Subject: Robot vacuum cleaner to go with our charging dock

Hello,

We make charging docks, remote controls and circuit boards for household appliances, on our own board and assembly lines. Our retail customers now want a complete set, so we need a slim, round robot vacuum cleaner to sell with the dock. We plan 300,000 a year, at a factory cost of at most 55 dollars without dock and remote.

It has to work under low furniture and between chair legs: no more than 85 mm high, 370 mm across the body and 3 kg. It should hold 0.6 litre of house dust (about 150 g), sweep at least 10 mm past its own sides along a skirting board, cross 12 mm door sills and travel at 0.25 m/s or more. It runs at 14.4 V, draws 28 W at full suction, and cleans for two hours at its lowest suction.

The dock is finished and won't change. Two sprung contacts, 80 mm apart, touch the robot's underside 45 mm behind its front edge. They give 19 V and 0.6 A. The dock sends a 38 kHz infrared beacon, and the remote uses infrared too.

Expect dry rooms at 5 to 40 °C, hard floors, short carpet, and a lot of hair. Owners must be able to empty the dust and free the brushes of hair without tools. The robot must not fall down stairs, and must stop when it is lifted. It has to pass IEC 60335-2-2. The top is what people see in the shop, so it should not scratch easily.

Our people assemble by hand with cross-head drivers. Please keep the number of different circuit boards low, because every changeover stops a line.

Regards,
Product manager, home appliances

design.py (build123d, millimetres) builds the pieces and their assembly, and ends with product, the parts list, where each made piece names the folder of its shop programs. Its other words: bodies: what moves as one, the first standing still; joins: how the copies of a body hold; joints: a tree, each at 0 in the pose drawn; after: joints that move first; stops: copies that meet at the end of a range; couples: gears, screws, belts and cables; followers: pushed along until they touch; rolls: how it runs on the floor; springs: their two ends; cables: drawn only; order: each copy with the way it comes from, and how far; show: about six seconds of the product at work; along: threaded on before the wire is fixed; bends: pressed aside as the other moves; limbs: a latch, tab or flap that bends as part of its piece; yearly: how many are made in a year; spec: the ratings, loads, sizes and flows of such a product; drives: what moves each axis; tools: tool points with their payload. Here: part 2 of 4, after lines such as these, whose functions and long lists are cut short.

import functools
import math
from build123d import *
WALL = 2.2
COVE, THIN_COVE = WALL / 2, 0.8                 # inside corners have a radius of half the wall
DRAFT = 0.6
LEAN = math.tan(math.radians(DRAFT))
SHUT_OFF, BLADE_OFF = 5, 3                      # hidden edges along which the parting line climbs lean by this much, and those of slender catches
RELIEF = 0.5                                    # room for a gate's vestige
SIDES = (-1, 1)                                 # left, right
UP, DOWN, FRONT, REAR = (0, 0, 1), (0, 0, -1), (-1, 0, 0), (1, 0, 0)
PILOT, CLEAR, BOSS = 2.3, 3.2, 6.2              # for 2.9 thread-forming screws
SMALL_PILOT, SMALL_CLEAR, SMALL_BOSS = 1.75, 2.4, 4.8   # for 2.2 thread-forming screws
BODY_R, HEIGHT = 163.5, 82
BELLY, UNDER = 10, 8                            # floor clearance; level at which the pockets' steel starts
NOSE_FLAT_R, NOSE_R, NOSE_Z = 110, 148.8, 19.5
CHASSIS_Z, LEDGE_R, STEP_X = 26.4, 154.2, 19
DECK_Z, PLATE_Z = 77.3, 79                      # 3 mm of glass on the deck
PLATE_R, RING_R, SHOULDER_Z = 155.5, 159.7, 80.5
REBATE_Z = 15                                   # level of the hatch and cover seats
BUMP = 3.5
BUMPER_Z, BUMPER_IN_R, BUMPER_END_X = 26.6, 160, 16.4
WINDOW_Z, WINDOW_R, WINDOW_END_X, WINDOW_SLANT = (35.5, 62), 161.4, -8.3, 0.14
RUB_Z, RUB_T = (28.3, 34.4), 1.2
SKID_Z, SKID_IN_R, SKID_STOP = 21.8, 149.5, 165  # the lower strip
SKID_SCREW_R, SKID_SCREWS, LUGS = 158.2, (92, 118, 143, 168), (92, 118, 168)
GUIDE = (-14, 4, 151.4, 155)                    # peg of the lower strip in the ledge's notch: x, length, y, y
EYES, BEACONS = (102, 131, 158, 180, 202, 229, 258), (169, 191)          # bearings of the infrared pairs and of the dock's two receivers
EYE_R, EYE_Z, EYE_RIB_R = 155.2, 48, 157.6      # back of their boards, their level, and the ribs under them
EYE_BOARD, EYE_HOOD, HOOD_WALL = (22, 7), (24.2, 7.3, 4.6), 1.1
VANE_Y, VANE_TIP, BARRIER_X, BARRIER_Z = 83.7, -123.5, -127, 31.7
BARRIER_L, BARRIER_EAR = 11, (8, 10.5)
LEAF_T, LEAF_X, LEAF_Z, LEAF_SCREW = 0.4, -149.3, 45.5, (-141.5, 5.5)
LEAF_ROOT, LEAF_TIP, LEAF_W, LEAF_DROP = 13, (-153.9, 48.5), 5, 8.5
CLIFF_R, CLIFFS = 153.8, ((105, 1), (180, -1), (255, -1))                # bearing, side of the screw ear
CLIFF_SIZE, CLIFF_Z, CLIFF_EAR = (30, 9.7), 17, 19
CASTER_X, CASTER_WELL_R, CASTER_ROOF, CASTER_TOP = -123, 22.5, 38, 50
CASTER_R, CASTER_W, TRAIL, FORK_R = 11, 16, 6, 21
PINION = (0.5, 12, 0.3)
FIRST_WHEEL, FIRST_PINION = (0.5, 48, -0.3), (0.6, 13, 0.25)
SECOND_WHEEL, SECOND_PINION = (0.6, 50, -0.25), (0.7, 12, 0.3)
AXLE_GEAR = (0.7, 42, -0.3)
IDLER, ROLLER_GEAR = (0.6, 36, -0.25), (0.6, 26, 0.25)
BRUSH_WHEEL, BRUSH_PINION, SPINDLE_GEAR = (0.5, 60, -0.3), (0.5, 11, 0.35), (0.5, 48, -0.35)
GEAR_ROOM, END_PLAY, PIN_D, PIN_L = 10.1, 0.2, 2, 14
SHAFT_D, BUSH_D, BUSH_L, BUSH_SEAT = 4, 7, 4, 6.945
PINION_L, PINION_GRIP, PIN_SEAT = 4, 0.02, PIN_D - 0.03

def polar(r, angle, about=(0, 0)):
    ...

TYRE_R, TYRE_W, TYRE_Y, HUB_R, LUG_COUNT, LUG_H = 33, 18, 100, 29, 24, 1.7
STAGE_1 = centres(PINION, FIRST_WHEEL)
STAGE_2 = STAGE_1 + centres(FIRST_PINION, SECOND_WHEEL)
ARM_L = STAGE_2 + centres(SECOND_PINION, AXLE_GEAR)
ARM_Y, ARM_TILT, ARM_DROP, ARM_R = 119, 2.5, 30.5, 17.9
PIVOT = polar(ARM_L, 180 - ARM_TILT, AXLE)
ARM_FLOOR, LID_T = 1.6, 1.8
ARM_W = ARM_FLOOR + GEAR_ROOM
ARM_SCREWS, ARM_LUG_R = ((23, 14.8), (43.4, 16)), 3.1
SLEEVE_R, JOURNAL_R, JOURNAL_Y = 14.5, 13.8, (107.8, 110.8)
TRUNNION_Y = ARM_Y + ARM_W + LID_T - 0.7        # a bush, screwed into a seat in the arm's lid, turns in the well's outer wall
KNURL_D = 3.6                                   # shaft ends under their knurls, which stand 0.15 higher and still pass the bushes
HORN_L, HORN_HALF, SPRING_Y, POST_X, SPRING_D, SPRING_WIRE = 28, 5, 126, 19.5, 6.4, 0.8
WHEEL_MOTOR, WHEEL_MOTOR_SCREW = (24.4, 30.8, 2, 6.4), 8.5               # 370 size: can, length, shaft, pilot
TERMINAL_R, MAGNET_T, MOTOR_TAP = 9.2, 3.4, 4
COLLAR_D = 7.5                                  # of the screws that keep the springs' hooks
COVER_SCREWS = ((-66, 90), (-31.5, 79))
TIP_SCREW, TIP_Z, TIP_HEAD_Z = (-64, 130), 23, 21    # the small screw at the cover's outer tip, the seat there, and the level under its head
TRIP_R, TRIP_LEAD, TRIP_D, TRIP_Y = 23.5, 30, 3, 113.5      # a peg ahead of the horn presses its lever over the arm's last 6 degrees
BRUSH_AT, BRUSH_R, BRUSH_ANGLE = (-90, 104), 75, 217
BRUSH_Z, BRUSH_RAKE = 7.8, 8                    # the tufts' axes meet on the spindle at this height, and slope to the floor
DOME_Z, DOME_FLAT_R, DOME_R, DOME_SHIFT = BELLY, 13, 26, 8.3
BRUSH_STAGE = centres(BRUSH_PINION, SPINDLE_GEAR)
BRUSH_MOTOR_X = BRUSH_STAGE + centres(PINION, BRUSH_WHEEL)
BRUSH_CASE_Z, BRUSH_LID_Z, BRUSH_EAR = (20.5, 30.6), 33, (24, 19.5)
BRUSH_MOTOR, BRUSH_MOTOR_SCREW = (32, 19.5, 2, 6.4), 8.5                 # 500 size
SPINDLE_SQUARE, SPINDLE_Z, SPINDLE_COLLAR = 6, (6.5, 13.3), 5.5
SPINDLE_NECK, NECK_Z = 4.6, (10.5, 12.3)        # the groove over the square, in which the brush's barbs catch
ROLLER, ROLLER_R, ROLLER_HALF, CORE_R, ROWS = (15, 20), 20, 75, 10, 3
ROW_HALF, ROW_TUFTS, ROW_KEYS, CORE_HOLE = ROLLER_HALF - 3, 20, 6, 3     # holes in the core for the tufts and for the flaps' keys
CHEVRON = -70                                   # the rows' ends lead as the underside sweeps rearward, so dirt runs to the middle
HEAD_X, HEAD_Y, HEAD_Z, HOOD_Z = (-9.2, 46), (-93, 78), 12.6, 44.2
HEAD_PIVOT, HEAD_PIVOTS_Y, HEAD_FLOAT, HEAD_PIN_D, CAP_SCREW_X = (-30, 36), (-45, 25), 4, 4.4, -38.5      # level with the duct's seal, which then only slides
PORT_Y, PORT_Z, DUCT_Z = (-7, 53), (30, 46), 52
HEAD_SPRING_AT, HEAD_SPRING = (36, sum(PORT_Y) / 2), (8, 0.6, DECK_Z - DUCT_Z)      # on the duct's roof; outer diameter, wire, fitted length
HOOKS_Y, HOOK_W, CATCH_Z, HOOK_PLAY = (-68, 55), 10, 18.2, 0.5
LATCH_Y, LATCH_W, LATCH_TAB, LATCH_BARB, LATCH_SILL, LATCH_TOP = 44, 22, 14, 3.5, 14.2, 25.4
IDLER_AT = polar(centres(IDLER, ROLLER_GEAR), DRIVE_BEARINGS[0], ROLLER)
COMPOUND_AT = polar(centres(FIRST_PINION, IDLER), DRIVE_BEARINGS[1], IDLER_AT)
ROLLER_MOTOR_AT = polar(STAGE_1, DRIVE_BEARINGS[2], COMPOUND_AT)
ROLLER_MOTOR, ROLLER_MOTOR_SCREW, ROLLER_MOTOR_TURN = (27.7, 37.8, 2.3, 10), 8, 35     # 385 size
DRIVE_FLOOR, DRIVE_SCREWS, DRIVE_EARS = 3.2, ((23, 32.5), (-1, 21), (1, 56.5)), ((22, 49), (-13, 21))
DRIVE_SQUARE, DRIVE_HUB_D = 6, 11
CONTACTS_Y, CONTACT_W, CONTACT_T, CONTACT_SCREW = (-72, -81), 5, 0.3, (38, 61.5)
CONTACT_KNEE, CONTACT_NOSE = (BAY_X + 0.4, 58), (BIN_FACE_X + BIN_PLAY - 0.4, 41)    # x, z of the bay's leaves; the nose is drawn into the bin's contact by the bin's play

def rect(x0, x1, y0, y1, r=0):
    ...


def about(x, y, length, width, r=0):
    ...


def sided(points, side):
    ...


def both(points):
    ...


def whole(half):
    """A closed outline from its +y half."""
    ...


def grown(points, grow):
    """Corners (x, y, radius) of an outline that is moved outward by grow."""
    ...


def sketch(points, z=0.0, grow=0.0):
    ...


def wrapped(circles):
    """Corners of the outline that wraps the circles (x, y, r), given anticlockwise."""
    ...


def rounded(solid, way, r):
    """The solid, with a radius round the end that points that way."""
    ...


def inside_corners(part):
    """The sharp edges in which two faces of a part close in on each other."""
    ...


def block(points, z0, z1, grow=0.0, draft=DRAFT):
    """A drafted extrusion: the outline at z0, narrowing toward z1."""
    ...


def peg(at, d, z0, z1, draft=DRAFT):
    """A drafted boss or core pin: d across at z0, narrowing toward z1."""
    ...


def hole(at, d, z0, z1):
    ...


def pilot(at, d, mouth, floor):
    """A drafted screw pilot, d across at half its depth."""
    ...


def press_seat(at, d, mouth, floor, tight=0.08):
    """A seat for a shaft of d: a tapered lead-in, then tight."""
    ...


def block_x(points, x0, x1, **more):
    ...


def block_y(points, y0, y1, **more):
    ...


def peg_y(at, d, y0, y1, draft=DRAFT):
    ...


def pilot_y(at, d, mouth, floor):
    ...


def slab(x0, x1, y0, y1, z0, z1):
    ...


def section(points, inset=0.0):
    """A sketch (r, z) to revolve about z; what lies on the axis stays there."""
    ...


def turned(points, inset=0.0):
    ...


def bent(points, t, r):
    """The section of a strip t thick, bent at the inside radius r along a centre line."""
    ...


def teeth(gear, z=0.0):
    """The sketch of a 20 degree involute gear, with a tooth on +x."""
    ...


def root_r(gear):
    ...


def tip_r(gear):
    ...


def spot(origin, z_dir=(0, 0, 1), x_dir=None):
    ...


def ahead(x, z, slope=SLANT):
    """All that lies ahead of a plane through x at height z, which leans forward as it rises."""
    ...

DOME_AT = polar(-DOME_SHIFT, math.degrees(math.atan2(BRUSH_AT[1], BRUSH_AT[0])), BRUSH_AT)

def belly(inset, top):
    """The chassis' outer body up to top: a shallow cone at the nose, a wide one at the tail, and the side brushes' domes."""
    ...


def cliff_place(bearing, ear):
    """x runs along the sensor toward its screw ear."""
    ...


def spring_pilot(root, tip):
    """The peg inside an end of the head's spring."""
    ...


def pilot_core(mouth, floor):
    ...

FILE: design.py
CONTACT_LINE = [(CONTACT_SCREW[0] - 3.5, CONTACT_SCREW[1] - CONTACT_T / 2), (CONTACT_KNEE[0], CONTACT_SCREW[1] - CONTACT_T / 2), CONTACT_KNEE, CONTACT_NOSE, (CONTACT_NOSE[0] - 1.6, CONTACT_NOSE[1] - 3)]


def make_bay_contact():
    """A leaf spring, as it sits with the bin back on its catch. Free, its knee is bent CONTACT_FREE further, so the nose presses on the bin's contact."""
    with BuildPart() as contact:
        add(block_y(bent(CONTACT_LINE, CONTACT_T, 3 * CONTACT_T), -CONTACT_W / 2, CONTACT_W / 2, draft=0))
        add(hole((CONTACT_SCREW[0], 0), SMALL_CLEAR, 55, DECK_Z), mode=Mode.SUBTRACT)
    return contact.part


# ---------------------------------------------------------------- bumper
def mirrored(angles):
    return [*angles, *(360 - a for a in angles)]


def bumper_r(z):
    return BODY_R - (z - BUMPER_Z) * LEAN


def window_seat(gap=0.0):
    """The window's band, less gap all round; it reaches far out of the wall."""
    z0, z1 = WINDOW_Z[0] + gap, WINDOW_Z[1] - gap
    with BuildPart() as band:
        revolve(section([(WINDOW_R, z0), (WINDOW_R + 4, z0), (WINDOW_R + 4, z1), (WINDOW_R + (z1 - z0) * LEAN, z1)]), Axis.Z)
        add(ahead(WINDOW_END_X - gap, WINDOW_Z[0], WINDOW_SLANT), mode=Mode.INTERSECT)
    return band.part


EYE_SILL = EYE_Z - EYE_HOOD[1] / 2


def eye_port(bearing):
    """The opening that takes a sensor's hood up to the window; it runs the way of its slide."""
    x, y = polar(BUMPER_IN_R + 0.3, bearing)
    front = abs(bearing - 180) < 45
    square, oblique = (abs(v) / BUMPER_IN_R for v in ((x, y) if front else (y, x)))
    half = EYE_HOOD[0] / 2 * square + oblique + 0.3
    middle, depth, opening = (y, x, block_x) if front else (x, y, block_y)
    port = opening(rect(middle - half, middle + half, EYE_SILL, EYE_SILL + EYE_HOOD[1] + 0.2), depth - 12, depth + 12, draft=0)
    return port - hole((0, 0), 2 * BUMPER_IN_R - 1, 0, HEIGHT)


@functools.cache
def make_bumper():
    lean, half = (SHOULDER_Z - BUMPER_Z) * LEAN, EYE_HOOD[0] / 2
    with BuildPart() as bumper:
        revolve(section([(BUMPER_IN_R, BUMPER_Z), (BODY_R, BUMPER_Z), (BODY_R - lean, SHOULDER_Z, 2.2), (BUMPER_IN_R + lean, SHOULDER_Z)]), Axis.Z)
        add(ahead(BUMPER_END_X, BUMPER_Z), mode=Mode.INTERSECT)
        add([peg(polar(SKID_SCREW_R, a), SMALL_BOSS + 0.3, BUMPER_Z, BUMPER_Z + 7) for a in mirrored(SKID_SCREWS)])
        add([Rot(0, 0, a) * block(rect(SKID_IN_R, SKID_SCREW_R, -2.2, 2.2, 1), BUMPER_Z, BUMPER_Z + 2.4) for a in mirrored(LUGS)])
        wall_x = -math.sqrt((BUMPER_IN_R + 1) ** 2 - VANE_Y ** 2)
        add([block(rect(wall_x, VANE_TIP, y - 0.8, y + 0.8), BUMPER_Z, BARRIER_Z + 2.5) for y in (-VANE_Y, VANE_Y)])
        for a in EYES + BEACONS:                # each hood lies on two stepped ribs, and is pushed outward into its port
            add([Rot(0, 0, a) * block(rect(EYE_RIB_R, BUMPER_IN_R + 0.6, way * (half - 2.4), way * (half + 1.5)), BUMPER_Z, EYE_SILL + 2.5) for way in SIDES])
        add([Rot(0, 0, a) * block(rect(EYE_R, WINDOW_R, -half - 0.05, half + 0.05), EYE_SILL, EYE_SILL + 3, draft=0) for a in EYES + BEACONS], mode=Mode.SUBTRACT)
        add([pilot(polar(SKID_SCREW_R, a), SMALL_PILOT, BUMPER_Z, BUMPER_Z + 5.6) for a in mirrored(SKID_SCREWS)], mode=Mode.SUBTRACT)
        add(window_seat(), mode=Mode.SUBTRACT)
        add([eye_port(a) for a in EYES + BEACONS], mode=Mode.SUBTRACT)
    return bumper.part


def make_window():
    z0, z1 = WINDOW_Z[0] + 0.15, WINDOW_Z[1] - 0.15
    with BuildPart() as window:
        revolve(section([(WINDOW_R + 0.03, z0), (BODY_R + 0.1, z0), (BODY_R + 0.1 - (z1 - z0) * LEAN, z1), (WINDOW_R + 0.03 + (z1 - z0) * LEAN, z1)]), Axis.Z)
        add(ahead(WINDOW_END_X - 0.15, WINDOW_Z[0], WINDOW_SLANT), mode=Mode.INTERSECT)
    return window.part


def make_rub_strip():
    (z0, z1), r = RUB_Z, bumper_r(RUB_Z[0]) + 0.02
    with BuildPart() as strip:
        revolve(section([(r, z0), (r + RUB_T, z0), (r + RUB_T - 0.1, z1, 0.9), (bumper_r(z1) + 0.02, z1)]), Axis.Z)
        add(ahead(WINDOW_END_X, WINDOW_Z[0], WINDOW_SLANT), mode=Mode.INTERSECT)
    return strip.part


def swept(place, plan, r):
    """The outline that a placed rectangle with corners of r covers over the bumper's whole travel."""
    middles = [tuple(round(v, 4) for v in (place * Pos(x, y)).position)[:2] for x, y, _ in grown(plan, -r)]
    edges = [(a, b) for a, b in zip(middles, middles[1:] + middles[:1]) if a[1] != b[1]]
    return wrapped(list(dict.fromkeys((x + BUMP * (b[1] > a[1]), y, r) for a, b in edges for x, y in (a, b))))


def make_lower_strip():
    """Screwed under the bumper, it runs under the chassis' ledge; two pegs hold it against the spring, and two pads take a blow to the chassis' nose."""
    floor = CHASSIS_Z - WALL - 0.2
    with BuildPart() as strip:
        revolve(section([(SKID_IN_R, SKID_Z), (BODY_R - 0.1, SKID_Z, 2), (BODY_R, BUMPER_Z), (BODY_R - 2, BUMPER_Z), (BODY_R - 2.1, floor), (SKID_IN_R, floor)]), Axis.Z)
        add(ahead(BUMPER_END_X, BUMPER_Z, -2 * LEAN), mode=Mode.INTERSECT)
        add([hole(polar(SKID_SCREW_R, a), 7.2, floor - 0.5, BUMPER_Z) for a in mirrored(SKID_SCREWS)])
        add([block(sided(rect(GUIDE[0], GUIDE[0] + GUIDE[1], *GUIDE[2:]), side), floor - 0.5, CHASSIS_Z - 0.1, draft=0) for side in SIDES])
        for span, half in (((-CLIFF_SIZE[0] / 2, CLIFF_SIZE[0] / 2), CLIFF_SIZE[1] / 2), ((0, CLIFF_EAR + 3), 3)):      # notches round the cliff sensors and the domes
            add([block(swept(cliff_place(*c), rect(*span, *sorted((-c[1] * half, c[1] * 12))), 2.5), SKID_Z, floor + 0.1, 0.6, 0) for c in CLIFFS], mode=Mode.SUBTRACT)
        add([block(wrapped([(x + shift, y, DOME_R + 0.5) for shift in (0, BUMP)]), SKID_Z, floor + 0.1, draft=0) for x, y in both([DOME_AT])], mode=Mode.SUBTRACT)
        add([Rot(0, 0, a) * block(rect(NOSE_R + 0.02, SKID_IN_R + 1, -5, 5), SKID_Z, floor, draft=0) for a in mirrored([SKID_STOP])])
        add([cut for a in mirrored(SKID_SCREWS) for cut in (hole(polar(SKID_SCREW_R, a), 4.6, SKID_Z, SKID_Z + 2.8), hole(polar(SKID_SCREW_R, a), SMALL_CLEAR, SKID_Z, BUMPER_Z))], mode=Mode.SUBTRACT)
    return strip.part


LEAF_LINE = [(LEAF_X, LEAF_ROOT), LEAF_TIP, polar(5, 55, LEAF_TIP)]
LEAF_FOOT, LEAF_FOLD_R = (11.5, 9), 6 * LEAF_T  # length and half width; the fold runs along the grain


def make_bumper_spring():
    """One strip with two arms that spread from the nose, on a foot for two screws."""
    low, middle = LEAF_Z - LEAF_DROP, LEAF_Z + LEAF_T / 2
    with BuildPart() as spring:
        extrude(sketch(bent([*sided(LEAF_LINE, -1)[::-1], *LEAF_LINE], LEAF_T, 4 * LEAF_T), low), LEAF_W, dir=(0, 0, 1))
        add(block_y(bent([(LEAF_X, low + 1), (LEAF_X, middle), (LEAF_X + LEAF_FOOT[0], middle)], LEAF_T, LEAF_FOLD_R), -LEAF_FOOT[1], LEAF_FOOT[1], draft=0))
        add([hole(at, SMALL_CLEAR, LEAF_Z, LEAF_Z + 1) for at in both([LEAF_SCREW])], mode=Mode.SUBTRACT)
    return spring.part


def make_light_barrier():
    """A slotted light barrier with a screw ear; x runs into the slot."""
    with BuildPart() as barrier:
        with Locations((BARRIER_L / 2, 0)):
            Box(BARRIER_L, 13, 6.4)
        with Locations((3.5, 0)):
            Box(7, 4.4, 6.4, mode=Mode.SUBTRACT)
        add(block(rect(BARRIER_EAR[0] - 3, BARRIER_EAR[0] + 3, -BARRIER_EAR[1] - 2.8, -5, 1), -0.8, 0.8, draft=0))
        with Locations((BARRIER_EAR[0], -BARRIER_EAR[1])):
            Hole(SMALL_CLEAR / 2)
    return barrier.part


# ---------------------------------------------------------------- gears and shafts
def cored_gear(gear, z0, z1, hub_r, web):
    """A wheel between z0 and z1 that is cored from below to a web."""
    with BuildPart() as wheel:
        extrude(teeth(gear, z0), z1 - z0, dir=(0, 0, 1))
        rim = root_r(gear) - 1.7
        revolve(section([(hub_r, z0), (rim, z0), (rim - 0.2, z1 - web), (hub_r + 0.2, z1 - web)]), Axis.Z, mode=Mode.SUBTRACT)
    return wheel.part


GEAR_L = GEAR_ROOM - 2 * END_PLAY               # gears lie in two planes; z = 0 is the hub's end toward the motor
PLANE_A, PLANE_B = (0.2, 5.2), (5.8, GEAR_L - 0.2)
WEB_GATE, RACE_W = (0, 4.5), 2.6                # the gears that run on pins are gated on their webs, off the hubs' running faces


def gate_race(at, face, way):
    """A shallow ring in the wall that a gear's gate faces, which clears its vestige"""
    d, floor = 2 * WEB_GATE[1], face + way * RELIEF
    return hole(at, d + RACE_W, face, floor) - hole(at, d - RACE_W, face, floor)


def gate_race_y(at, face, way):
    return Plane.XZ * gate_race(at, -face, -way)


def make_pinion(bore=WHEEL_MOTOR[2]):
    with BuildPart() as pinion:
        extrude(teeth(PINION), PINION_L, dir=(0, 0, 1))
        Hole(bore / 2)
    return pinion.part


def make_roller_pinion():
    return make_pinion(ROLLER_MOTOR[2])


def make_first_gear():
    with BuildPart() as gear:
        add(cored_gear(FIRST_WHEEL, PLANE_A[0], 3.7, 2.6, 1.6))
        extrude(teeth(FIRST_PINION, 3.7), PLANE_B[1] - 3.7, dir=(0, 0, 1))
        add(hole((0, 0), 4.4, 0, GEAR_L))
        Hole(PIN_D / 2 + 0.05)
    return gear.part


def make_second_gear():
    with BuildPart() as gear:
        add(Pos(0, 0, sum(PLANE_B)) * Rot(180, 0, 0) * cored_gear(SECOND_WHEEL, *PLANE_B, 2.6, 1.7))
        extrude(teeth(SECOND_PINION, PLANE_A[0]), PLANE_B[0] - PLANE_A[0], dir=(0, 0, 1))
        add(hole((0, 0), 4.4, 0, GEAR_L))
        Hole(PIN_D / 2 + 0.05)
    return gear.part


def make_axle_gear():
    with BuildPart() as gear:
        add(cored_gear(AXLE_GEAR, *PLANE_A, 4.6, 2.2))
        Hole(SHAFT_D / 2 + 0.47)
    return gear.part


def make_idler():
    with BuildPart() as gear:
        add(cored_gear(IDLER, *PLANE_B, 2.6, 1.7))
        add(peg((0, 0), 4.3, GEAR_L, 0))
        Hole(PIN_D / 2 + 0.05)
    return gear.part


DRIVE_SOCKET = ROLLER_HALF + 0.5 - (HEAD_Y[1] + DRIVE_FLOOR + END_PLAY)


def make_roller_gear():
    """Its hub runs in the case's floor and has the square socket that drives the roller."""
    with BuildPart() as gear:
        extrude(teeth(ROLLER_GEAR, PLANE_B[0]), PLANE_B[1] - PLANE_B[0], dir=(0, 0, 1))
        add([peg((0, 0), DRIVE_HUB_D + 0.15, PLANE_B[0], DRIVE_SOCKET), hole((0, 0), 6, PLANE_B[0], GEAR_L), hole((0, 0), 3.6, PLANE_B[0], GEAR_L + 2.4)])
        add(block(about(0, 0, DRIVE_SQUARE + 0.35, DRIVE_SQUARE + 0.35, 0.5), DRIVE_SOCKET, PLANE_B[0] + 1), mode=Mode.SUBTRACT)
    return gear.part


BRUSH_GEARS_Z = BRUSH_CASE_Z[0] + ARM_FLOOR + END_PLAY
BRUSH_GEAR_L = BRUSH_CASE_Z[1] - END_PLAY - BRUSH_GEARS_Z


def make_brush_gear():
    with BuildPart() as gear:
        add(Pos(0, 0, 12.7) * Rot(180, 0, 0) * cored_gear(BRUSH_WHEEL, 4.8, 7.9, 2.4, 1.5))
        extrude(teeth(BRUSH_PINION, 0.2), 4.6, dir=(0, 0, 1))
        add(hole((0, 0), 4, 0, BRUSH_GEAR_L))
        Hole(PIN_D / 2 + 0.05)
    return gear.part


def make_spindle_gear():
    with BuildPart() as gear:
        add(cored_gear(SPINDLE_GEAR, 0.2, 4.3, 4, 1.8))
        add(hole((0, 0), 7, 0, 4.3))
        Hole(KNURL_D / 2 - 0.04)
    return gear.part


def make_dowel(d, length):
    with BuildPart() as pin:
        Cylinder(d / 2, length, align=(Align.CENTER, Align.CENTER, Align.MIN))
        chamfer(pin.edges().filter_by(GeomType.CIRCLE), d / 10)
    return pin.part


def make_bush():
    with BuildPart() as bush:
        Cylinder(BUSH_D / 2, BUSH_L, align=(Align.CENTER, Align.CENTER, Align.MIN))
        Hole(SHAFT_D / 2 + 0.025)
    return bush.part


def make_screw(d, length, head, high, point=True):
    """A pan head screw with a cross recess."""
    tip = (0.1 * d, 0.8 * d) if point else (0.38 * d, 0.12 * d)
    with BuildPart() as screw:
        revolve(section([(0, -length), (tip[0], -length), (d / 2, tip[1] - length), (d / 2, 0), (head / 2, 0), (head / 2, 0.55 * high), (0.32 * head, high), (0, high)]), Axis.Z)
        with BuildSketch(Plane.XY.offset(high)):
            Rectangle(0.5 * head, 0.11 * head)
            Rectangle(0.11 * head, 0.5 * head)
        extrude(amount=-0.45 * high, mode=Mode.SUBTRACT)
    return screw.part


def make_collar_screw():
    with BuildPart() as screw:
        add([make_screw(2.9, 6.5, 5.5, 2.4), hole((0, 0), COLLAR_D, 0, 0.6)])
    return screw.part


def make_motor(size, screw_r, thread, terminals=True):
    """A can motor behind z = 0, with two tapped holes in its face."""
    d, length, shaft, nose = size
    with BuildPart() as can:
        revolve(section([(0, 1.4), (nose / 2, 1.4), (nose / 2, 0), (d / 2, 0, 0.8), (d / 2, -length, 0.6), (3.2, -length), (3.2, -length - 1.2), (0, -length - 1.2)]), Axis.Z)
        add([hole((0, way * screw_r), thread, 0, -MOTOR_TAP) for way in SIDES], mode=Mode.SUBTRACT)
        add(hole((0, 0), d - 2 * MAGNET_T, -4.5, 2 - length), mode=Mode.SUBTRACT)
        if terminals:
            add([slab(way * TERMINAL_R - 1, way * TERMINAL_R + 1, -1.8, 1.8, -length, -length - 1.5) for way in SIDES])
            add([hole((way * TERMINAL_R, 0), 1.5, -length, -length - 4) for way in SIDES])
            add([block_y(about(0, -0.72 * length, 9, 2.6, 1.2), way * (d / 2 - 1.6), way * d, draft=0) for way in SIDES], mode=Mode.SUBTRACT)
        else:
            add([hole((TERMINAL_R, way * 1.5), 2, -length, -length - 0.5) for way in SIDES])
        Hole(shaft / 2 + 0.02)
    return can.part


def make_rotor(size, front, rear):
    """Shaft, armature and commutator; the shaft's end is knurled for the pinion."""
    d, length, shaft, _ = size
    with BuildPart() as rotor:
        add([hole((0, 0), shaft, -length - rear, front), hole((0, 0), shaft + PINION_GRIP, 1.8, front), hole((0, 0), d - 2 * MAGNET_T - 0.8, -4.8, 6 - length), hole((0, 0), 6, -4.8, 2.3 - length)])
    return rotor.part


# ---------------------------------------------------------------- wheel modules
# The arm's origin is on its pivot, on the face toward the tyre; x runs to the axle and y outboard.
ARM = wrapped([(-0.5, -8, 6), (STAGE_2, 0, ARM_R), (ARM_L, 0, ARM_R), (STAGE_2, 0, ARM_R), (-0.5, 8, 6)])
HORN_AT, TRIP_AT = polar(HORN_L, 90 + ARM_TILT), polar(TRIP_R, 90 + ARM_TILT + TRIP_LEAD)


def make_right_arm_case():
    journal = [y - ARM_Y for y in JOURNAL_Y]
    with BuildPart() as case:
        add(block_y(ARM, 0, ARM_W))
        add(block_y(ARM, ARM_FLOOR, ARM_W, grow=-1.85, draft=-DRAFT), mode=Mode.SUBTRACT)
        fillet(inside_corners(case.part), THIN_COVE)
        add([peg_y(at, 2 * ARM_LUG_R - 0.02, 0, ARM_W) & block_y(ARM, 0, ARM_W + 1, grow=5, draft=0) - peg_y((STAGE_2, 0), 2 * tip_r(SECOND_WHEEL) + 0.8, ARM_FLOOR, ARM_W, -DRAFT) for at in both(ARM_SCREWS)])
        add([peg_y((0, 0), 2 * SLEEVE_R, 0, ARM_FLOOR, 1), peg_y((0, 0), 2 * SLEEVE_R, 0, journal[1], 1), peg_y((0, 0), 2 * JOURNAL_R + 0.05, journal[1], journal[0], 1)])
        add([peg_y((x, 0), 5, 0, -2.2) for x in (STAGE_1, STAGE_2)])
        add(peg_y((ARM_L, 0), BUSH_D + 4, 0, -6.5))
        with BuildPart():                       # the horn for the spring, with the peg that trips the switch
            add(block_y(wrapped([(*polar(10, 90 + ARM_TILT), HORN_HALF), (*HORN_AT, HORN_HALF), (*TRIP_AT, TRIP_D / 2 + 1)]), 0, 3))
            add(peg_y(TRIP_AT, TRIP_D, 0, TRIP_Y - ARM_Y))
            add(block_y(ARM, ARM_FLOOR, ARM_W, grow=-1, draft=0), mode=Mode.SUBTRACT)
        seat = SPRING_Y - ARM_Y
        add([peg_y(HORN_AT, BOSS - 0.2, 2, seat - 0.8), peg_y(HORN_AT, 4.5, 2, seat + 0.8)])
        add([rounded(peg_y((0, 0), WHEEL_MOTOR[0] + 0.2, 0, journal[0], -1), (0, 1, 0), THIN_COVE), peg_y((0, 0), WHEEL_MOTOR[3] + 0.2, -1, 3, 0), *(peg_y((0, way * WHEEL_MOTOR_SCREW), CLEAR, -1, 3, 0) for way in SIDES),
             *(peg_y((x, 0), PIN_SEAT, -0.8, 3, 0) for x in (STAGE_1, STAGE_2)), *(pilot_y(at, SMALL_PILOT, ARM_W, 2.2) for at in both(ARM_SCREWS)),
             pilot_y((ARM_L, 0), BUSH_SEAT, -6.5, BUSH_L - 6.5), peg_y((ARM_L, 0), SHAFT_D + 0.95, -7, 3), pilot_y(HORN_AT, PILOT, seat + 1, -1), gate_race_y((STAGE_1, 0), ARM_FLOOR, -1)], mode=Mode.SUBTRACT)
    return case.part


def make_right_arm_lid():
    face, seat = ARM_W + LID_T, TRUNNION_Y - ARM_Y
    with BuildPart() as lid:
        add([block_y(ARM, ARM_W, face, grow=-0.12, draft=0), *(peg_y(at, 2 * ARM_LUG_R - 0.25, ARM_W, face, 0) for at in both(ARM_SCREWS))])
        add([peg_y((0, 0), BOSS, ARM_W, ARM_W - 4.7), peg_y((ARM_L, 0), BUSH_D + 3.6, face - 1, ARM_W + BUSH_L + 1), *(peg_y((x, 0), 5, face - 1, face + 0.9) for x in (STAGE_1, STAGE_2))])
        add([peg_y((0, 0), BUSH_D + 0.05, face, seat, 0), pilot_y((0, 0), PILOT, seat, ARM_W - 5), pilot_y((ARM_L, 0), BUSH_SEAT, ARM_W, ARM_W + BUSH_L), *(peg_y((x, 0), PIN_D + 0.05, ARM_W, PIN_L - 0.7, 0) for x in (STAGE_1, STAGE_2)),
             *(peg_y(at, SMALL_CLEAR, ARM_W, face, 0) for at in both(ARM_SCREWS)), gate_race_y((STAGE_2, 0), ARM_W, 1)], mode=Mode.SUBTRACT)
    return lid.part


def left_hand(right):
    with BuildPart() as left:
        add(mirror(right, Plane.XZ, mode=Mode.PRIVATE))
    return left.part


def make_left_arm_case():
    return left_hand(make_right_arm_case())


def make_left_arm_lid():
    return left_hand(make_right_arm_lid())


HUB_RIM_R = HUB_R - 0.3
HUB_BORE_Z, HUB_BOSS_Z = 2.6, 12.2              # from the wheel's inboard face
AXLE_SEAT = (ARM_Y + ARM_FLOOR + END_PLAY - TYRE_Y - HUB_BORE_Z, ARM_Y + ARM_W - 0.1 - TYRE_Y - HUB_BORE_Z)
HUB_SEAT = HUB_BOSS_Z - HUB_BORE_Z
AXLE_PROFILE = [(0, 0), (KNURL_D / 2 - 0.4, 0), (KNURL_D / 2, 0.5), (KNURL_D / 2, HUB_SEAT), (SHAFT_D / 2, HUB_SEAT + 0.2),
                (SHAFT_D / 2, AXLE_SEAT[0]), (SHAFT_D / 2 + 0.5, AXLE_SEAT[0] + 0.2), (SHAFT_D / 2 + 0.5, AXLE_SEAT[1] - 0.2), (SHAFT_D / 2, AXLE_SEAT[1]),
                (SHAFT_D / 2, AXLE_SEAT[1] + 3.2), (SHAFT_D / 2 - 0.4, AXLE_SEAT[1] + 3.7), (0, AXLE_SEAT[1] + 3.7)]


def make_axle():
    """Knurled where the hub and the gear sit; the hub's end is stepped down to pass the bush."""
    with BuildPart() as axle:
        revolve(section(AXLE_PROFILE), Axis.Z)
    return axle.part

def make_wheel_hub():
    with BuildPart() as hub:
        revolve(section([(0, 0), (HUB_R - 5, 0), (HUB_R - 4.5, 0.5), (HUB_R - 3, 0.5), (HUB_R - 2.5, 0), (HUB_R, 0), (HUB_RIM_R, TYRE_W), (HUB_RIM_R - 1.7, TYRE_W), (HUB_R - 2.3, WALL), (0, WALL)]), Axis.Z)
        add(peg((0, 0), SHAFT_D + 5, 1, HUB_BOSS_Z))
        revolve(section([(6.6, 1), (8.2, 1), (8, 15.8), (6.8, 15.8)]), Axis.Z)          # hair lip round the arm's boss
        add([Rot(0, 0, 60 * k) * block(rect(7.4, HUB_R - 1, -0.7, 0.7), 1, 12) for k in range(6)])
        fillet(inside_corners(hub.part).filter_by_position(Axis.Z, WALL - 0.1, TYRE_W / 2), THIN_COVE)
        add(press_seat((0, 0), KNURL_D, HUB_BOSS_Z, HUB_BORE_Z, 0.06), mode=Mode.SUBTRACT)
    return hub.part


def make_tyre():
    """Moulded over the hub, with lugs straight across; a sill's edge fits into the gaps."""
    base = TYRE_R - LUG_H
    with BuildPart() as tyre:
        with BuildSketch():
            with PolarLocations(TYRE_R - 1, LUG_COUNT):
                Rectangle(3, 4.1)
        extrude(amount=TYRE_W)
        revolve(section([(HUB_R, 0), (TYRE_R - 0.9, 0), (TYRE_R, 1.6), (TYRE_R, TYRE_W - 1.6), (TYRE_R - 0.9, TYRE_W), (HUB_R, TYRE_W)]), Axis.Z, mode=Mode.INTERSECT)
        revolve(section([(HUB_R, 0), (base, 0), (base, TYRE_W), (HUB_RIM_R, TYRE_W)]), Axis.Z)
    return tyre.part


def make_encoder_magnet():
    with BuildPart() as magnet:
        Cylinder(5.5, 2.5, align=(Align.CENTER, Align.CENTER, Align.MIN))
        Hole(WHEEL_MOTOR[2] / 2 + 0.02)
    return magnet.part


COVER = [(-70.2, 73.8, 3.7), (-27.3, 73.8, 3.7), (-27.3, 95.7, 3.7), (-37, 95.7), (-37, 98.6), (-39.5, 98.6), (-39.5, 118), (-56, 118), (-56, 139.7),
         (-67.7, 139.7), (-67.7, 125.3), (-65.2, 125.3), (-65.2, 98.6), (-62.5, 98.6), (-62.5, 95.7), (-70.2, 95.7, 3.7)]


def make_right_wheel_cover():
    """A patch of the belly, with the lower half of the arm's inner bearing."""
    with BuildPart() as cover:
        add([*(peg(at, 8.2, BELLY, REBATE_Z) for at in COVER_SCREWS), peg(TIP_SCREW, 7.2, BELLY, TIP_Z)])
        add(block(rect(PIVOT[0] - 10, PIVOT[0] + 10, JOURNAL_Y[0] + 0.2, JOURNAL_Y[1] - 0.2), BELLY, PIVOT[1] - 6))
        add(block(rect(PIVOT[0] - 0.7, PIVOT[0] + 0.7, 82, 117), BELLY, 19.5))
        add(peg_y(PIVOT, 2 * JOURNAL_R + 0.3, 100, ARM_Y, 0), mode=Mode.SUBTRACT)
        add(belly(WALL / 2, HEIGHT), mode=Mode.INTERSECT)
        with BuildPart():
            add(block(COVER, UNDER, TIP_Z, draft=0))
            add(belly(0, CHASSIS_Z), mode=Mode.INTERSECT)
            add(belly(WALL, CHASSIS_Z), mode=Mode.SUBTRACT)
        add([cut for at in COVER_SCREWS for cut in (hole(at, 6, UNDER, BELLY + 2.8), hole(at, CLEAR, UNDER, REBATE_Z + 1))], mode=Mode.SUBTRACT)
        add([hole(TIP_SCREW, 4.6, UNDER, TIP_HEAD_Z), hole(TIP_SCREW, SMALL_CLEAR, UNDER, TIP_Z)], mode=Mode.SUBTRACT)
    return cover.part


def make_left_wheel_cover():
    return left_hand(make_right_wheel_cover())


SPRING_L = POST_X - PIVOT[0] - COLLAR_D         # the stretched coils alone; a hook at each end reaches 6 further, round a neck under its screw's collar


def make_spring(outer, wire, length):
    with BuildPart() as spring:
        Cylinder(outer / 2, length, align=(Align.CENTER, Align.CENTER, Align.MIN))
        Hole(outer / 2 - wire)
    return spring.part


def make_arm_spring():
    return make_spring(SPRING_D, SPRING_WIRE, SPRING_L)


LEVER_HINGE, LEVER_L = (1, -5.2), 16            # of the microswitch: its face is x = 0, and it lies on its side
LEVER_ANGLE, LEVER_STROKE = 22.5, 10.5          # free, and how far it is pressed; the contact changes over halfway


def make_drop_switch():
    with BuildPart() as switch:
        with Locations((-3.25, 0)):
            Box(6.5, 12.8, 5.8)
        add([slab(-1, 2, LEVER_HINGE[1] - 1, LEVER_HINGE[1] + 1, way * 2.1, way * 2.9) for way in SIDES])
        add([slab(-9.5, -6.5, y - 0.2, y + 0.2, -0.5, 0.5) for y in (-5, 0, 5)])
        with Locations((-4.9, -3.25), (-4.9, 3.25)):
            Hole(1)
        with Locations(LEVER_HINGE):
            Hole(0.5)
    return switch.part


def make_drop_lever():
    with BuildPart() as lever:
        with Locations(Rot(0, 0, -LEVER_ANGLE)):
            Box(0.3, LEVER_L, 3.8, align=(Align.CENTER, Align.MIN, Align.CENTER))
        Cylinder(0.45, 5.8)
    return lever.part


# ---------------------------------------------------------------- caster
FORK_TOP = CASTER_ROOF - 1.4
FORK_BOWL = [(0, 7.5), (13, 7.5, 4), (FORK_R - 0.2, 14.5, 6), (FORK_R, 29), (0, 29)]
FORK_WELL = about(TRAIL, 0, 2 * CASTER_R + 1.6, CASTER_W + 1, 3)
STEM_GROOVE = CASTER_TOP + 0.2 - FORK_TOP
STEM_PROFILE = [(0, -9), (SHAFT_D / 2 - 0.4, -9), (SHAFT_D / 2, -8.5), (SHAFT_D / 2, 0), (3.75, 0), (3.75, CASTER_ROOF - FORK_TOP), (SHAFT_D / 2, CASTER_ROOF - FORK_TOP),
                (SHAFT_D / 2, STEM_GROOVE + 1.9), (SHAFT_D / 2 - 0.4, STEM_GROOVE + 2.3), (0, STEM_GROOVE + 2.3)]


def make_caster_fork():
    with BuildPart() as fork:
        add([rounded(block(FORK_WELL, 5, 2 * CASTER_R + 3, 1.8), UP, 2), block(about(TRAIL, 0, 5.4, 40), 5, CASTER_R + 2.8)])
        add(turned(FORK_BOWL, 1), mode=Mode.INTERSECT)
        with BuildPart():
            revolve(section(FORK_BOWL), Axis.Z)
            revolve(section([*FORK_BOWL[:3], (FORK_R + 0.05, 33), (0, 33)], 1.9), Axis.Z, mode=Mode.SUBTRACT)
        add(peg((0, 0), 8.4, 2 * CASTER_R + 2, FORK_TOP))
        fillet(inside_corners(fork.part), THIN_COVE)
        add([rounded(block(FORK_WELL, 5, 2 * CASTER_R + 1.2), UP, THIN_COVE), press_seat((0, 0), SHAFT_D, FORK_TOP, FORK_TOP - 9.6), peg_y((TRAIL, CASTER_R), 2.95, -FORK_R, FORK_R, 0)], mode=Mode.SUBTRACT)
    return fork.part


def make_caster_wheel():
    half = CASTER_W / 2
    with BuildPart() as wheel:
        with BuildSketch(Plane.XZ):
            with BuildLine():
                ThreePointArc((CASTER_R - 2.2, -half), (CASTER_R, 0), (CASTER_R - 2.2, half))
                side = [(CASTER_R - 2.2, half), (CASTER_R - 3.5, half), (CASTER_R - 3.7, 1.1), (3.3, 1.1), (3.2, half), (1.6, half)]
                Polyline(*side, *((r, -z) for r, z in side[::-1]))
            make_face()
        revolve(axis=Axis.Z)
    return wheel.part


def make_caster_stem():
    """Knurled below its collar; the groove takes a DIN 6799 clip 3.2. Shank and collar swivel in the chassis on silicone grease with PTFE"""
    with BuildPart() as stem:
        revolve(section(STEM_PROFILE), Axis.Z)
        revolve(section(rect(1.6, 3, STEM_GROOVE, STEM_GROOVE + 0.65)), Axis.Z, mode=Mode.SUBTRACT)
    return stem.part


def make_clip():
    with BuildPart() as clip:
        with BuildSketch():
            Circle(3.5)
            Circle(1.6, mode=Mode.SUBTRACT)
            Rectangle(4, 2.7, align=(Align.MIN, Align.CENTER), mode=Mode.SUBTRACT)
        extrude(amount=0.6)
    return clip.part


# ---------------------------------------------------------------- side brushes
BRUSH_CASE = wrapped([(0, 0, 14.6), (BRUSH_STAGE, 0, 17.7), (BRUSH_MOTOR_X + 1, -7.5, 6), (BRUSH_MOTOR_X + 1, 7.5, 6), (BRUSH_STAGE, 0, 17.7)])
SPINDLE_TOP, BRUSH_PIN_Z = BRUSH_GEARS_Z + 4.3, BRUSH_CASE_Z[1] + 1.4 - PIN_L
BUSH_WAIST = (SPINDLE_Z[1] + END_PLAY + BRUSH_CASE_Z[0] + ARM_FLOOR) / 2      # where the seats of the two bushes meet
SPINDLE_SHANK = [(0, SPINDLE_Z[1]), (SHAFT_D / 2, SPINDLE_Z[1]), (SHAFT_D / 2, BRUSH_GEARS_Z - 0.2), (KNURL_D / 2, BRUSH_GEARS_Z), (KNURL_D / 2, SPINDLE_TOP - 0.4), (KNURL_D / 2 - 0.3, SPINDLE_TOP), (0, SPINDLE_TOP)]
SPINDLE_TIP = [(0, SPINDLE_Z[0]), (2.4, SPINDLE_Z[0]), (4.4, SPINDLE_Z[0] + 1.4), (4.4, NECK_Z[0]), (0, NECK_Z[0])]


def brush_ears(z0, z1):
    return block(about(BRUSH_EAR[0], 0, 6.6, 2 * BRUSH_EAR[1] + 6.6, 3.2), z0, z1, draft=0)


def make_brush_case():
    z0, z1 = BRUSH_CASE_Z
    nose = SPINDLE_Z[1] + END_PLAY
    with BuildPart() as case:
        add([rounded(block(BRUSH_CASE, z1, z0), DOWN, THIN_COVE + ARM_FLOOR), brush_ears(z1 - 2, z1), peg((0, 0), BUSH_D + 4.1, z0 + 1, nose), peg((BRUSH_STAGE, 0), 5, z0 + 1, BRUSH_PIN_Z - 1)])
        add(block(BRUSH_CASE, z1, z0 + ARM_FLOOR, -1.7), mode=Mode.SUBTRACT)
        fillet(inside_corners(case.part).filter_by_position(Axis.Z, z0 - 0.1, z0 + ARM_FLOOR + 0.1), THIN_COVE)
        add([peg((0, 0), BUSH_D - 0.01, nose, BUSH_WAIST), peg((0, 0), BUSH_D - 0.01, z0 + ARM_FLOOR, BUSH_WAIST), hole((BRUSH_STAGE, 0), PIN_SEAT, BRUSH_PIN_Z, z1), *(hole(at, CLEAR, z0, z1) for at in both([BRUSH_EAR]))], mode=Mode.SUBTRACT)
    return case.part


def make_brush_lid():
    z0, z1 = BRUSH_CASE_Z[1], BRUSH_LID_Z
    with BuildPart() as lid:
        add([block(BRUSH_CASE, z0, z1, draft=0), brush_ears(z0, z1)])
        add([hole((BRUSH_STAGE, 0), PIN_D + 0.05, z0, z0 + 1.5), hole((BRUSH_MOTOR_X, 0), BRUSH_MOTOR[3] + 0.2, z0, z1), *(hole(at, CLEAR, z0, z1) for at in both([BRUSH_EAR])),
             *(hole((BRUSH_MOTOR_X, way * BRUSH_MOTOR_SCREW), 2.7, z0, z1) for way in SIDES), gate_race((BRUSH_STAGE, 0), z0, 1)], mode=Mode.SUBTRACT)
    return lid.part


def make_spindle():
    """A square head with a lead-in and a groove for the brush; the far end is stepped down and knurled for the gear."""
    with BuildPart() as spindle:
        extrude(sketch(about(0, 0, SPINDLE_SQUARE, SPINDLE_SQUARE), SPINDLE_Z[0]), NECK_Z[0] - SPINDLE_Z[0], dir=(0, 0, 1))
        revolve(section(SPINDLE_TIP), Axis.Z, mode=Mode.INTERSECT)
        add([hole((0, 0), SPINDLE_NECK, *NECK_Z), hole((0, 0), SPINDLE_COLLAR, NECK_Z[1], SPINDLE_Z[1])])
        revolve(section(SPINDLE_SHANK), Axis.Z)
    return spindle.part


TUFT_D, TUFT_ROOT, ARM_END, RAKE = 3, 7.5, 20, math.tan(math.radians(BRUSH_RAKE))
HUB_Z, HUB_DISC_R, SOCKET_HALF = 2.7, 11, SPINDLE_SQUARE / 2 + 0.08
CLAW_W, CLAW_T, CLAW_ROOT, CLAW_TOP, BARB = 3.4, 1.2, 5, 12.6, 0.65


def tuft_z(r):
    return BRUSH_Z - r * RAKE


def along_tuft(k, d, start, end, draft=0):
    """A rod on the axis of one of the three tufts."""
    return Pos(0, 0, BRUSH_Z) * Rot(0, 0, 120 * k) * Rot(0, 90 + BRUSH_RAKE, 0) * peg((0, 0), d, start, end, draft)


@functools.cache
def make_tuft(free=False):
    """A bundle of bristles that fans out. When free it is straight and reaches 3.7 under the floor, which bends it up as drawn."""
    rows = [(ARM_END + 4, tuft_z(ARM_END + 4), TUFT_D + 0.1, TUFT_D + 0.1), (40, 2.4, 4.2, 2.8), (58, 1.25, 7, 2.4), (BRUSH_R, 1.05, 10.5, 2)]
    with BuildPart() as tuft:
        for x, z, wide, high in rows:
            with BuildSketch(Plane.YZ.offset(x)):
                with Locations((0, tuft_z(x) if free else z)):
                    Ellipse(wide / 2 + 0.001, high / 2)
        loft()
        add(along_tuft(0, TUFT_D - 0.1, TUFT_ROOT, ARM_END + 4.8))
    return tuft.part


def claw_width():
    return block(about(0, 0, 12, CLAW_W + 0.4), HUB_Z - 1, CLAW_TOP, draft=BLADE_OFF)


def claw_windows():
    """The openings under the barbs."""
    x, top = SOCKET_HALF, NECK_Z[0] + BARB
    blade = block_y([(x - BARB - 0.3, top), (1.6, HUB_Z - 1), (x, HUB_Z - 1), (x, top)], -CLAW_W, CLAW_W, draft=0) & claw_width()
    return [Rot(0, 0, turn) * blade for turn in (0, 180)]


def make_brush_hub():
    """Moulded over three tufts. Two rigid jaws take the square's torque, and two claws snap behind it; a firm pull takes it off."""
    x, z = SOCKET_HALF, NECK_Z[0]
    claw = [(x, CLAW_ROOT - 1), (x + CLAW_T, CLAW_ROOT - 1), (x + CLAW_T - 0.1, CLAW_TOP), (x + 0.2, CLAW_TOP), (x - BARB, z + BARB + 0.3), (x - BARB, z + BARB), (x, z)]
    disc = [(r, tuft_z(r) + way * 1.1) for r, way in ((6.5, -1), (HUB_DISC_R, -1), (HUB_DISC_R, 1), (6.5, 1))]
    with BuildPart() as hub:
        revolve(section([(0, HUB_Z), (6.45, HUB_Z, 1), *disc, (6.45, 8.5), (5.2, 8.5), (5.15, CLAW_TOP), (0, CLAW_TOP)]), Axis.Z)
        add([along_tuft(k, 4.9, 5.8, ARM_END + 1, 1) & hole((0, 0), 2 * ARM_END, 0, CLAW_TOP) for k in range(3)])
        add([along_tuft(k, TUFT_D - 0.1, TUFT_ROOT, ARM_END + 2) for k in range(3)], mode=Mode.SUBTRACT)
        socket = about(0, 0, 2 * x, 2 * x)
        add([block(socket, SPINDLE_Z[0], CLAW_TOP, draft=-DRAFT), block(socket, CLAW_TOP - 0.8, CLAW_TOP, draft=-30)], mode=Mode.SUBTRACT)
        add([block(rect(way * 1.6, way * (x + CLAW_T + 0.7), -CLAW_W / 2 - 0.6, CLAW_W / 2 + 0.6), CLAW_ROOT, CLAW_TOP, draft=-DRAFT) for way in SIDES], mode=Mode.SUBTRACT)
        add([block(rect(way * 1.6, way * 7, -CLAW_W / 2 - 0.6, CLAW_W / 2 + 0.6), 8.5, CLAW_TOP, 0.04, -DRAFT) & hole((0, 0), 11.4, 0, CLAW_TOP) for way in SIDES], mode=Mode.SUBTRACT)
        add(claw_windows(), mode=Mode.SUBTRACT)
        add([Rot(0, 0, turn) * block_y(claw, -CLAW_W, CLAW_W, draft=0) & claw_width() for turn in (0, 180)])
    return hub.part


# ---------------------------------------------------------------- roller head
HOOD = [(HEAD_X[0] + 0.08, 4), (HEAD_X[1] + 4, 4), (HEAD_X[1] + 4, 23), (27, HOOD_Z, 20), (HEAD_X[0] + 0.5, HOOD_Z, 23.5)]
HEAD_PLAN = rect(HEAD_X[0] - 5, HEAD_X[1], *HEAD_Y)
DUCT = [(8, 30), (HEAD_X[1] + 4, 15), (HEAD_X[1] + 4, DUCT_Z), (26, DUCT_Z, 8), (8, 41.5)]
BARBS_Y = [side * LATCH_Y + way * (LATCH_W - LATCH_BARB) / 2 for side in SIDES for way in SIDES]
SEAT_Y = (-83.2, -81)                           # the wall that holds the bearing cap


@functools.cache
def hood(inset):
    with BuildPart() as body:
        add(block(rect(0, 60, PORT_Y[0] - 7, PORT_Y[1] + 7), HEAD_Z, DUCT_Z + 1, -inset))
        add(block_y(DUCT, *HEAD_Y, grow=-inset, draft=0), mode=Mode.INTERSECT)
        add(block_y(HOOD, HEAD_Y[0] - 1, HEAD_Y[1] + 1, grow=-inset, draft=0))
        add(block(HEAD_PLAN, HEAD_Z, DUCT_Z + 1, -inset), mode=Mode.INTERSECT)
    return body.part


def arch(d, y0, y1, flare=0.1):
    """A slot about the roller's axis that opens downward."""
    x, z = ROLLER
    return block_y([(x - d / 2 - flare, HEAD_Z - 1), (x + d / 2 + flare, HEAD_Z - 1), (x + d / 2 - 0.06, z + d / 2, d / 2 - 0.1), (x - d / 2 + 0.06, z + d / 2, d / 2 - 0.1)], y0, y1, draft=0)


def drive_arch():
    """The roller gear's hub passes through the end wall here."""
    return arch(DRIVE_HUB_D + 1, HEAD_Y[1] - 4, HEAD_Y[1] + 2, 0.75)


def hood_openings():
    """What the rear, front and end slides form."""
    rear = [block_x(rect(*PORT_Y, *PORT_Z, 3), HEAD_X[1] - 3.2, HEAD_X[1] + 1, draft=0), *(block_x(about(y, LATCH_SILL + 2, LATCH_BARB + 1.5, 4), HEAD_X[1] - 2.8, HEAD_X[1] + 1, draft=0) for y in BARBS_Y)]
    front = [block_x(rect(y - HOOK_W / 2 - 0.5, y + HOOK_W / 2 + 0.5, CATCH_Z - HOOK_PLAY, CATCH_Z + 4.1), HEAD_X[0] - 1, HEAD_X[0] + 3, draft=0) for y in HOOKS_Y]
    return rear, front, [pilot_y(at, PILOT, HEAD_Y[1] + 1, HEAD_Y[1] - 7.3) for at in DRIVE_EARS]


def fork_gaps():
    """The drafted room under each pivot pin."""
    x, z = HEAD_PIVOT
    return [block(about(x, y, 20, 11), HEAD_Z - 1, z) & block(about(x, y, 7.4, 20), HEAD_Z - 1, z, draft=BLADE_OFF) for y in HEAD_PIVOTS_Y]


@functools.cache
def make_roller_housing():
    x, z = HEAD_PIVOT
    with BuildPart() as housing:
        add(hood(0))
        with BuildPart():                       # two forks reach forward to the pivots
            add([block(rect(x - 4.2, 3, y + way * 4.9, y + way * 7.7), HEAD_Z, z + 2.8) for y in HEAD_PIVOTS_Y for way in SIDES])
            add(fork_gaps(), mode=Mode.SUBTRACT)
        fillet([edge for edge in inside_corners(housing.part) if all(abs(edge.center().Y - y) > 6 for y in HEAD_PIVOTS_Y)], COVE)
        add(hood(WALL), mode=Mode.SUBTRACT)
        with BuildPart():
            add(block(rect(*HEAD_X, *SEAT_Y), HEAD_Z, HOOD_Z, -0.2, -DRAFT))
            add(hood(WALL / 2), mode=Mode.INTERSECT)
        fillet([edge for edge in inside_corners(housing.part) if abs(edge.center().Y) > ROW_HALF], COVE)
        fillet([edge for edge in inside_corners(housing.part) if edge.center().X > ROLLER[0] - 5 and edge.center().Z > PORT_Z[0]], COVE)     # in the duct
        add([*(peg_y(HEAD_PIVOT, HEAD_PIN_D, y - 6, y + 6, 0) for y in HEAD_PIVOTS_Y), spring_pilot(DUCT_Z - 1, DUCT_Z + 3)])
        add([block(rect(41.2, HEAD_X[1] - 0.5, -99, HEAD_Y[0] + 1), HEAD_Z, HEAD_Z + 2.4), block(rect(38, HEAD_X[1] - 0.5, HEAD_Y[1] - 1, 86.5), HEAD_Z, HEAD_Z + 2.4)])
        for (ex, ez), foot in zip(DRIVE_EARS, (HOOD_Z - 3, HEAD_Z)):         # lugs for the gearcase
            with BuildPart():
                add(block_y([(ex - 3.1, foot), (ex + 3.1 + 2 * (ex < 0), foot), (ex + 2.9 + 2 * (ex < 0), ez + 3, 2.6), (ex - 2.9, ez + 3, 2.6)], HEAD_Y[1] - 10, HEAD_Y[1], draft=0))
                add(block(rect(-30, 40, HEAD_Y[1] - 8.8, HEAD_Y[1]), HEAD_Z, DUCT_Z + 1), mode=Mode.INTERSECT)
                add(hood(WALL / 2), mode=Mode.SUBTRACT)
        add([pilot_core(DUCT_Z - WALL - 1, DUCT_Z + 1.2), *(block(about(ex + 0.2 * (ex < 0), HEAD_Y[1] - 4.6, 3.2, 4.8), foot, ez - 2.6) for (ex, ez), foot in zip(DRIVE_EARS, (HOOD_Z - 6, HEAD_Z)))], mode=Mode.SUBTRACT)
        add([arch(12.3, SEAT_Y[0] - 1, SEAT_Y[1] + 1), drive_arch(), *(cut for group in hood_openings() for cut in group)], mode=Mode.SUBTRACT)
    return housing.part


def make_head_spring():
    return make_spring(*HEAD_SPRING)


def make_pivot_cap():
    with BuildPart() as cap:
        add(block(rect(-3.2, HEAD_PIVOT[0] - CAP_SCREW_X + 6.2, -4.4, 4.4, 1.5), 0, 2, draft=0))
        add(block(rect(HEAD_PIVOT[0] - CAP_SCREW_X + 4.7, HEAD_PIVOT[0] - CAP_SCREW_X + 6.2, -2.9, 2.9), -2, 0, draft=0))
        Hole(SMALL_CLEAR / 2)
    return cap.part


DRIVE_CASE = wrapped([(*ROLLER, 10.9), (*IDLER_AT, 13.6), (*ROLLER_MOTOR_AT, 12.9), (*COMPOUND_AT, 14.8)])
DRIVE_MOTOR_SCREWS = [polar(way * ROLLER_MOTOR_SCREW, ROLLER_MOTOR_TURN, ROLLER_MOTOR_AT) for way in SIDES]
DRIVE_W = DRIVE_FLOOR + GEAR_ROOM


def make_drive_case():
    """The roller's gearcase; y = 0 is its face on the housing. The roller gear's bearing reaches up to its teeth, and keeps it in mesh when the roller is out."""
    thrust = DRIVE_FLOOR + PLANE_B[0]
    with BuildPart() as case:
        add(block_y(DRIVE_CASE, 0, DRIVE_W))
        add([block_y(wrapped([(*at, 3.2), (*inner, 4)]), 0, DRIVE_FLOOR - 0.4, draft=0) for at, inner in zip(DRIVE_EARS, (IDLER_AT, COMPOUND_AT))])
        add(block_y(DRIVE_CASE, DRIVE_FLOOR, DRIVE_W, grow=-1.85, draft=-DRAFT), mode=Mode.SUBTRACT)
        add([*(peg_y(at, SMALL_BOSS + 0.4, 0, DRIVE_W) for at in DRIVE_SCREWS), peg_y(ROLLER, DRIVE_HUB_D + 3.4, 1, thrust)])
        add([peg_y(ROLLER, DRIVE_HUB_D + 0.4, thrust, -1), peg_y(ROLLER_MOTOR_AT, ROLLER_MOTOR[3] + 0.2, -1, 4, 0), *(peg_y(at, 2.7, -1, 4, 0) for at in DRIVE_MOTOR_SCREWS), *(peg_y(at, CLEAR, -1, 4, 0) for at in DRIVE_EARS),
             *(peg_y(at, PIN_SEAT, 0.9, 4, 0) for at in (IDLER_AT, COMPOUND_AT)), *(pilot_y(at, SMALL_PILOT, DRIVE_W, DRIVE_FLOOR) for at in DRIVE_SCREWS), gate_race_y(COMPOUND_AT, DRIVE_FLOOR, -1)], mode=Mode.SUBTRACT)
    return case.part


def make_drive_lid():
    face = DRIVE_W + LID_T
    with BuildPart() as lid:
        add([block_y(DRIVE_CASE, DRIVE_W, face, grow=-0.14, draft=0), *(peg_y(at, SMALL_BOSS + 0.1, DRIVE_W, face, 0) for at in DRIVE_SCREWS)])
        add([peg_y(at, 5, face - 1, face + 0.9) for at in (IDLER_AT, COMPOUND_AT)])
        add(peg_y(ROLLER, 7, face - 1, face + 0.5))
        add([peg_y(ROLLER, 3.75, DRIVE_W, face + 1, 0), *(peg_y(at, PIN_D + 0.05, DRIVE_W, PIN_L + 1, 0) for at in (IDLER_AT, COMPOUND_AT)), *(peg_y(at, SMALL_CLEAR, DRIVE_W, face, 0) for at in DRIVE_SCREWS),
             gate_race_y(IDLER_AT, DRIVE_W, 1)], mode=Mode.SUBTRACT)
    return lid.part


CORE_END, SPIGOT_END, FLANGE_R, CORE_BORE_R = 2 - ROLLER_HALF, ROLLER_HALF + 5, 14, 7
CORE_TURN = 45                                  # its square stands on a corner in the mould


def twist(z):
    return CHEVRON * (abs(z) / ROW_HALF - 0.5)


def along_row(count, turn=0):
    """Evenly spaced places on the core along a chevron; z points out of the core."""
    stations = [ROW_HALF * ((2 * k + 1) / count - 1) for k in range(count)]
    return [spot((*polar(CORE_R, turn + twist(z)), z), (*polar(1, turn + twist(z)), 0), (0, 0, 1)) for z in stations]


TUFT_PLACES = [place for k in range(ROWS) for place in along_row(ROW_TUFTS, 360 * (k + 0.5) / ROWS)]
CORE_HOLES = [Rot(0, 0, -CORE_TURN) * place for place in (*TUFT_PLACES, *(place for k in range(ROWS) for place in along_row(ROW_KEYS, 360 * k / ROWS)))]


def core_bore():
    return turned([(0, CORE_END - 1), (CORE_BORE_R, CORE_END - 1), (CORE_BORE_R, CORE_END), (CORE_BORE_R - 1.3, ROLLER_HALF - 2.6), (1.6, ROLLER_HALF - 2.6), (1.5, SPIGOT_END - 1.6), (0, SPIGOT_END - 1.6)])


def make_roller_core(holes=CORE_HOLES):
    """Drilled through its wall for the flaps' keys and the tufts."""
    with BuildPart() as core:
        with BuildSketch(Plane.XY.offset(ROLLER_HALF - 1)):
            RectangleRounded(DRIVE_SQUARE, DRIVE_SQUARE, 0.6, rotation=CORE_TURN)
        extrude(amount=7)
        revolve(section([(0, 0), (6, 0), (6, SPIGOT_END - 3), (3, SPIGOT_END - 0.1), (0, SPIGOT_END)]), Axis.Z, mode=Mode.INTERSECT)
        revolve(section([(0, CORE_END), (CORE_R, CORE_END), (CORE_R, ROLLER_HALF - 2.4), (FLANGE_R, ROLLER_HALF - 2.2), (FLANGE_R, ROLLER_HALF - 0.3), (0, ROLLER_HALF)]), Axis.Z)
        add([core_bore(), *(place * hole((0, 0), CORE_HOLE, 1, -6) for place in holes)], mode=Mode.SUBTRACT)
    return core.part


def make_roller_plug():
    """z = 0 is its outer face."""
    r = CORE_BORE_R
    with BuildPart() as plug:
        revolve(section([(1.48, 0), (FLANGE_R, 0), (FLANGE_R, 2), (r - 0.03, 2), (r - 0.1, 8), (r - 0.5, 8.5), (r - 1.6, 8.5), (r - 1.7, 2), (3.3, 2), (3.2, 9.5), (0, 9.5), (0, 8), (1.48, 8)]), Axis.Z)
    return plug.part


def flap_blade(foot=CORE_R + 0.02):
    """It stands on that radius, and twists forward from the middle to both ends."""
    heel = (math.sqrt(foot ** 2 - 2.5 ** 2), 2.5)
    with BuildSketch(Plane.XY.rotated((0, 0, twist(0)))) as plan:
        with BuildLine():
            ThreePointArc((heel[0], -heel[1]), (foot, 0), heel)
            Polyline(*whole([heel, (CORE_R + 0.5, heel[1]), (CORE_R + 1.6, 1.3), (ROLLER_R - 0.2, 0.5)]))
        make_face()
    with BuildPart() as blade:
        add(Solid.extrude_linear_with_rotation(plan.sketch.face(), (0, 0, 0), (0, 0, ROW_HALF), CHEVRON))
        mirror(about=Plane.XY)
    return blade.part


def make_roller_flap():
    """Moulded onto the core, with a broad foot and keys that run through the core's wall."""
    with BuildPart() as flap:
        add([flap_blade(), *(place * hole((0, 0), CORE_HOLE, 0.4, -6) - core_bore() for place in along_row(ROW_KEYS))])
    return flap.part


def make_roller_tuft():
    """Bristles folded round a wire, which is punched into the hole and bites its wall; they fan out toward their neighbours."""
    # The free bristles are 0.5 longer: they are drawn as the floor bends them
    r, reach = CORE_HOLE / 2 + 0.045, ROLLER_R - CORE_R - 0.3
    with BuildPart() as tuft:
        revolve(section([(0, -3), (r, -3), (r, 0.2), (3.2, reach), (0, reach)]), Axis.Z)
    return tuft.part


def make_bearing_cap():
    """The roller's pin turns in it; its square corners key it between housing and guard. z runs outward."""
    with BuildPart() as cap:
        add(block([(-6.05, -6, 0.5), (6.05, -6, 0.5), (6.05, 6.05, 6), (-6.05, 6.05, 6)], 0, 8.2))
        add(block([(-4.5, -4.5, 0.5), (4.5, -4.5, 0.5), (4.5, 4.5, 4.4), (-4.5, 4.5, 4.4)], 8.2, 1.8) - peg((0, 0), 6, 1, 9), mode=Mode.SUBTRACT)
        Hole(1.56)
    return cap.part


FELT = (12, 3.1, 1)                             # outside, bore, thickness


def make_felt_washer():
    with BuildPart() as washer:
        Cylinder(FELT[0] / 2, FELT[2], align=(Align.CENTER, Align.CENTER, Align.MIN))
        Hole(FELT[1] / 2)
    return washer.part
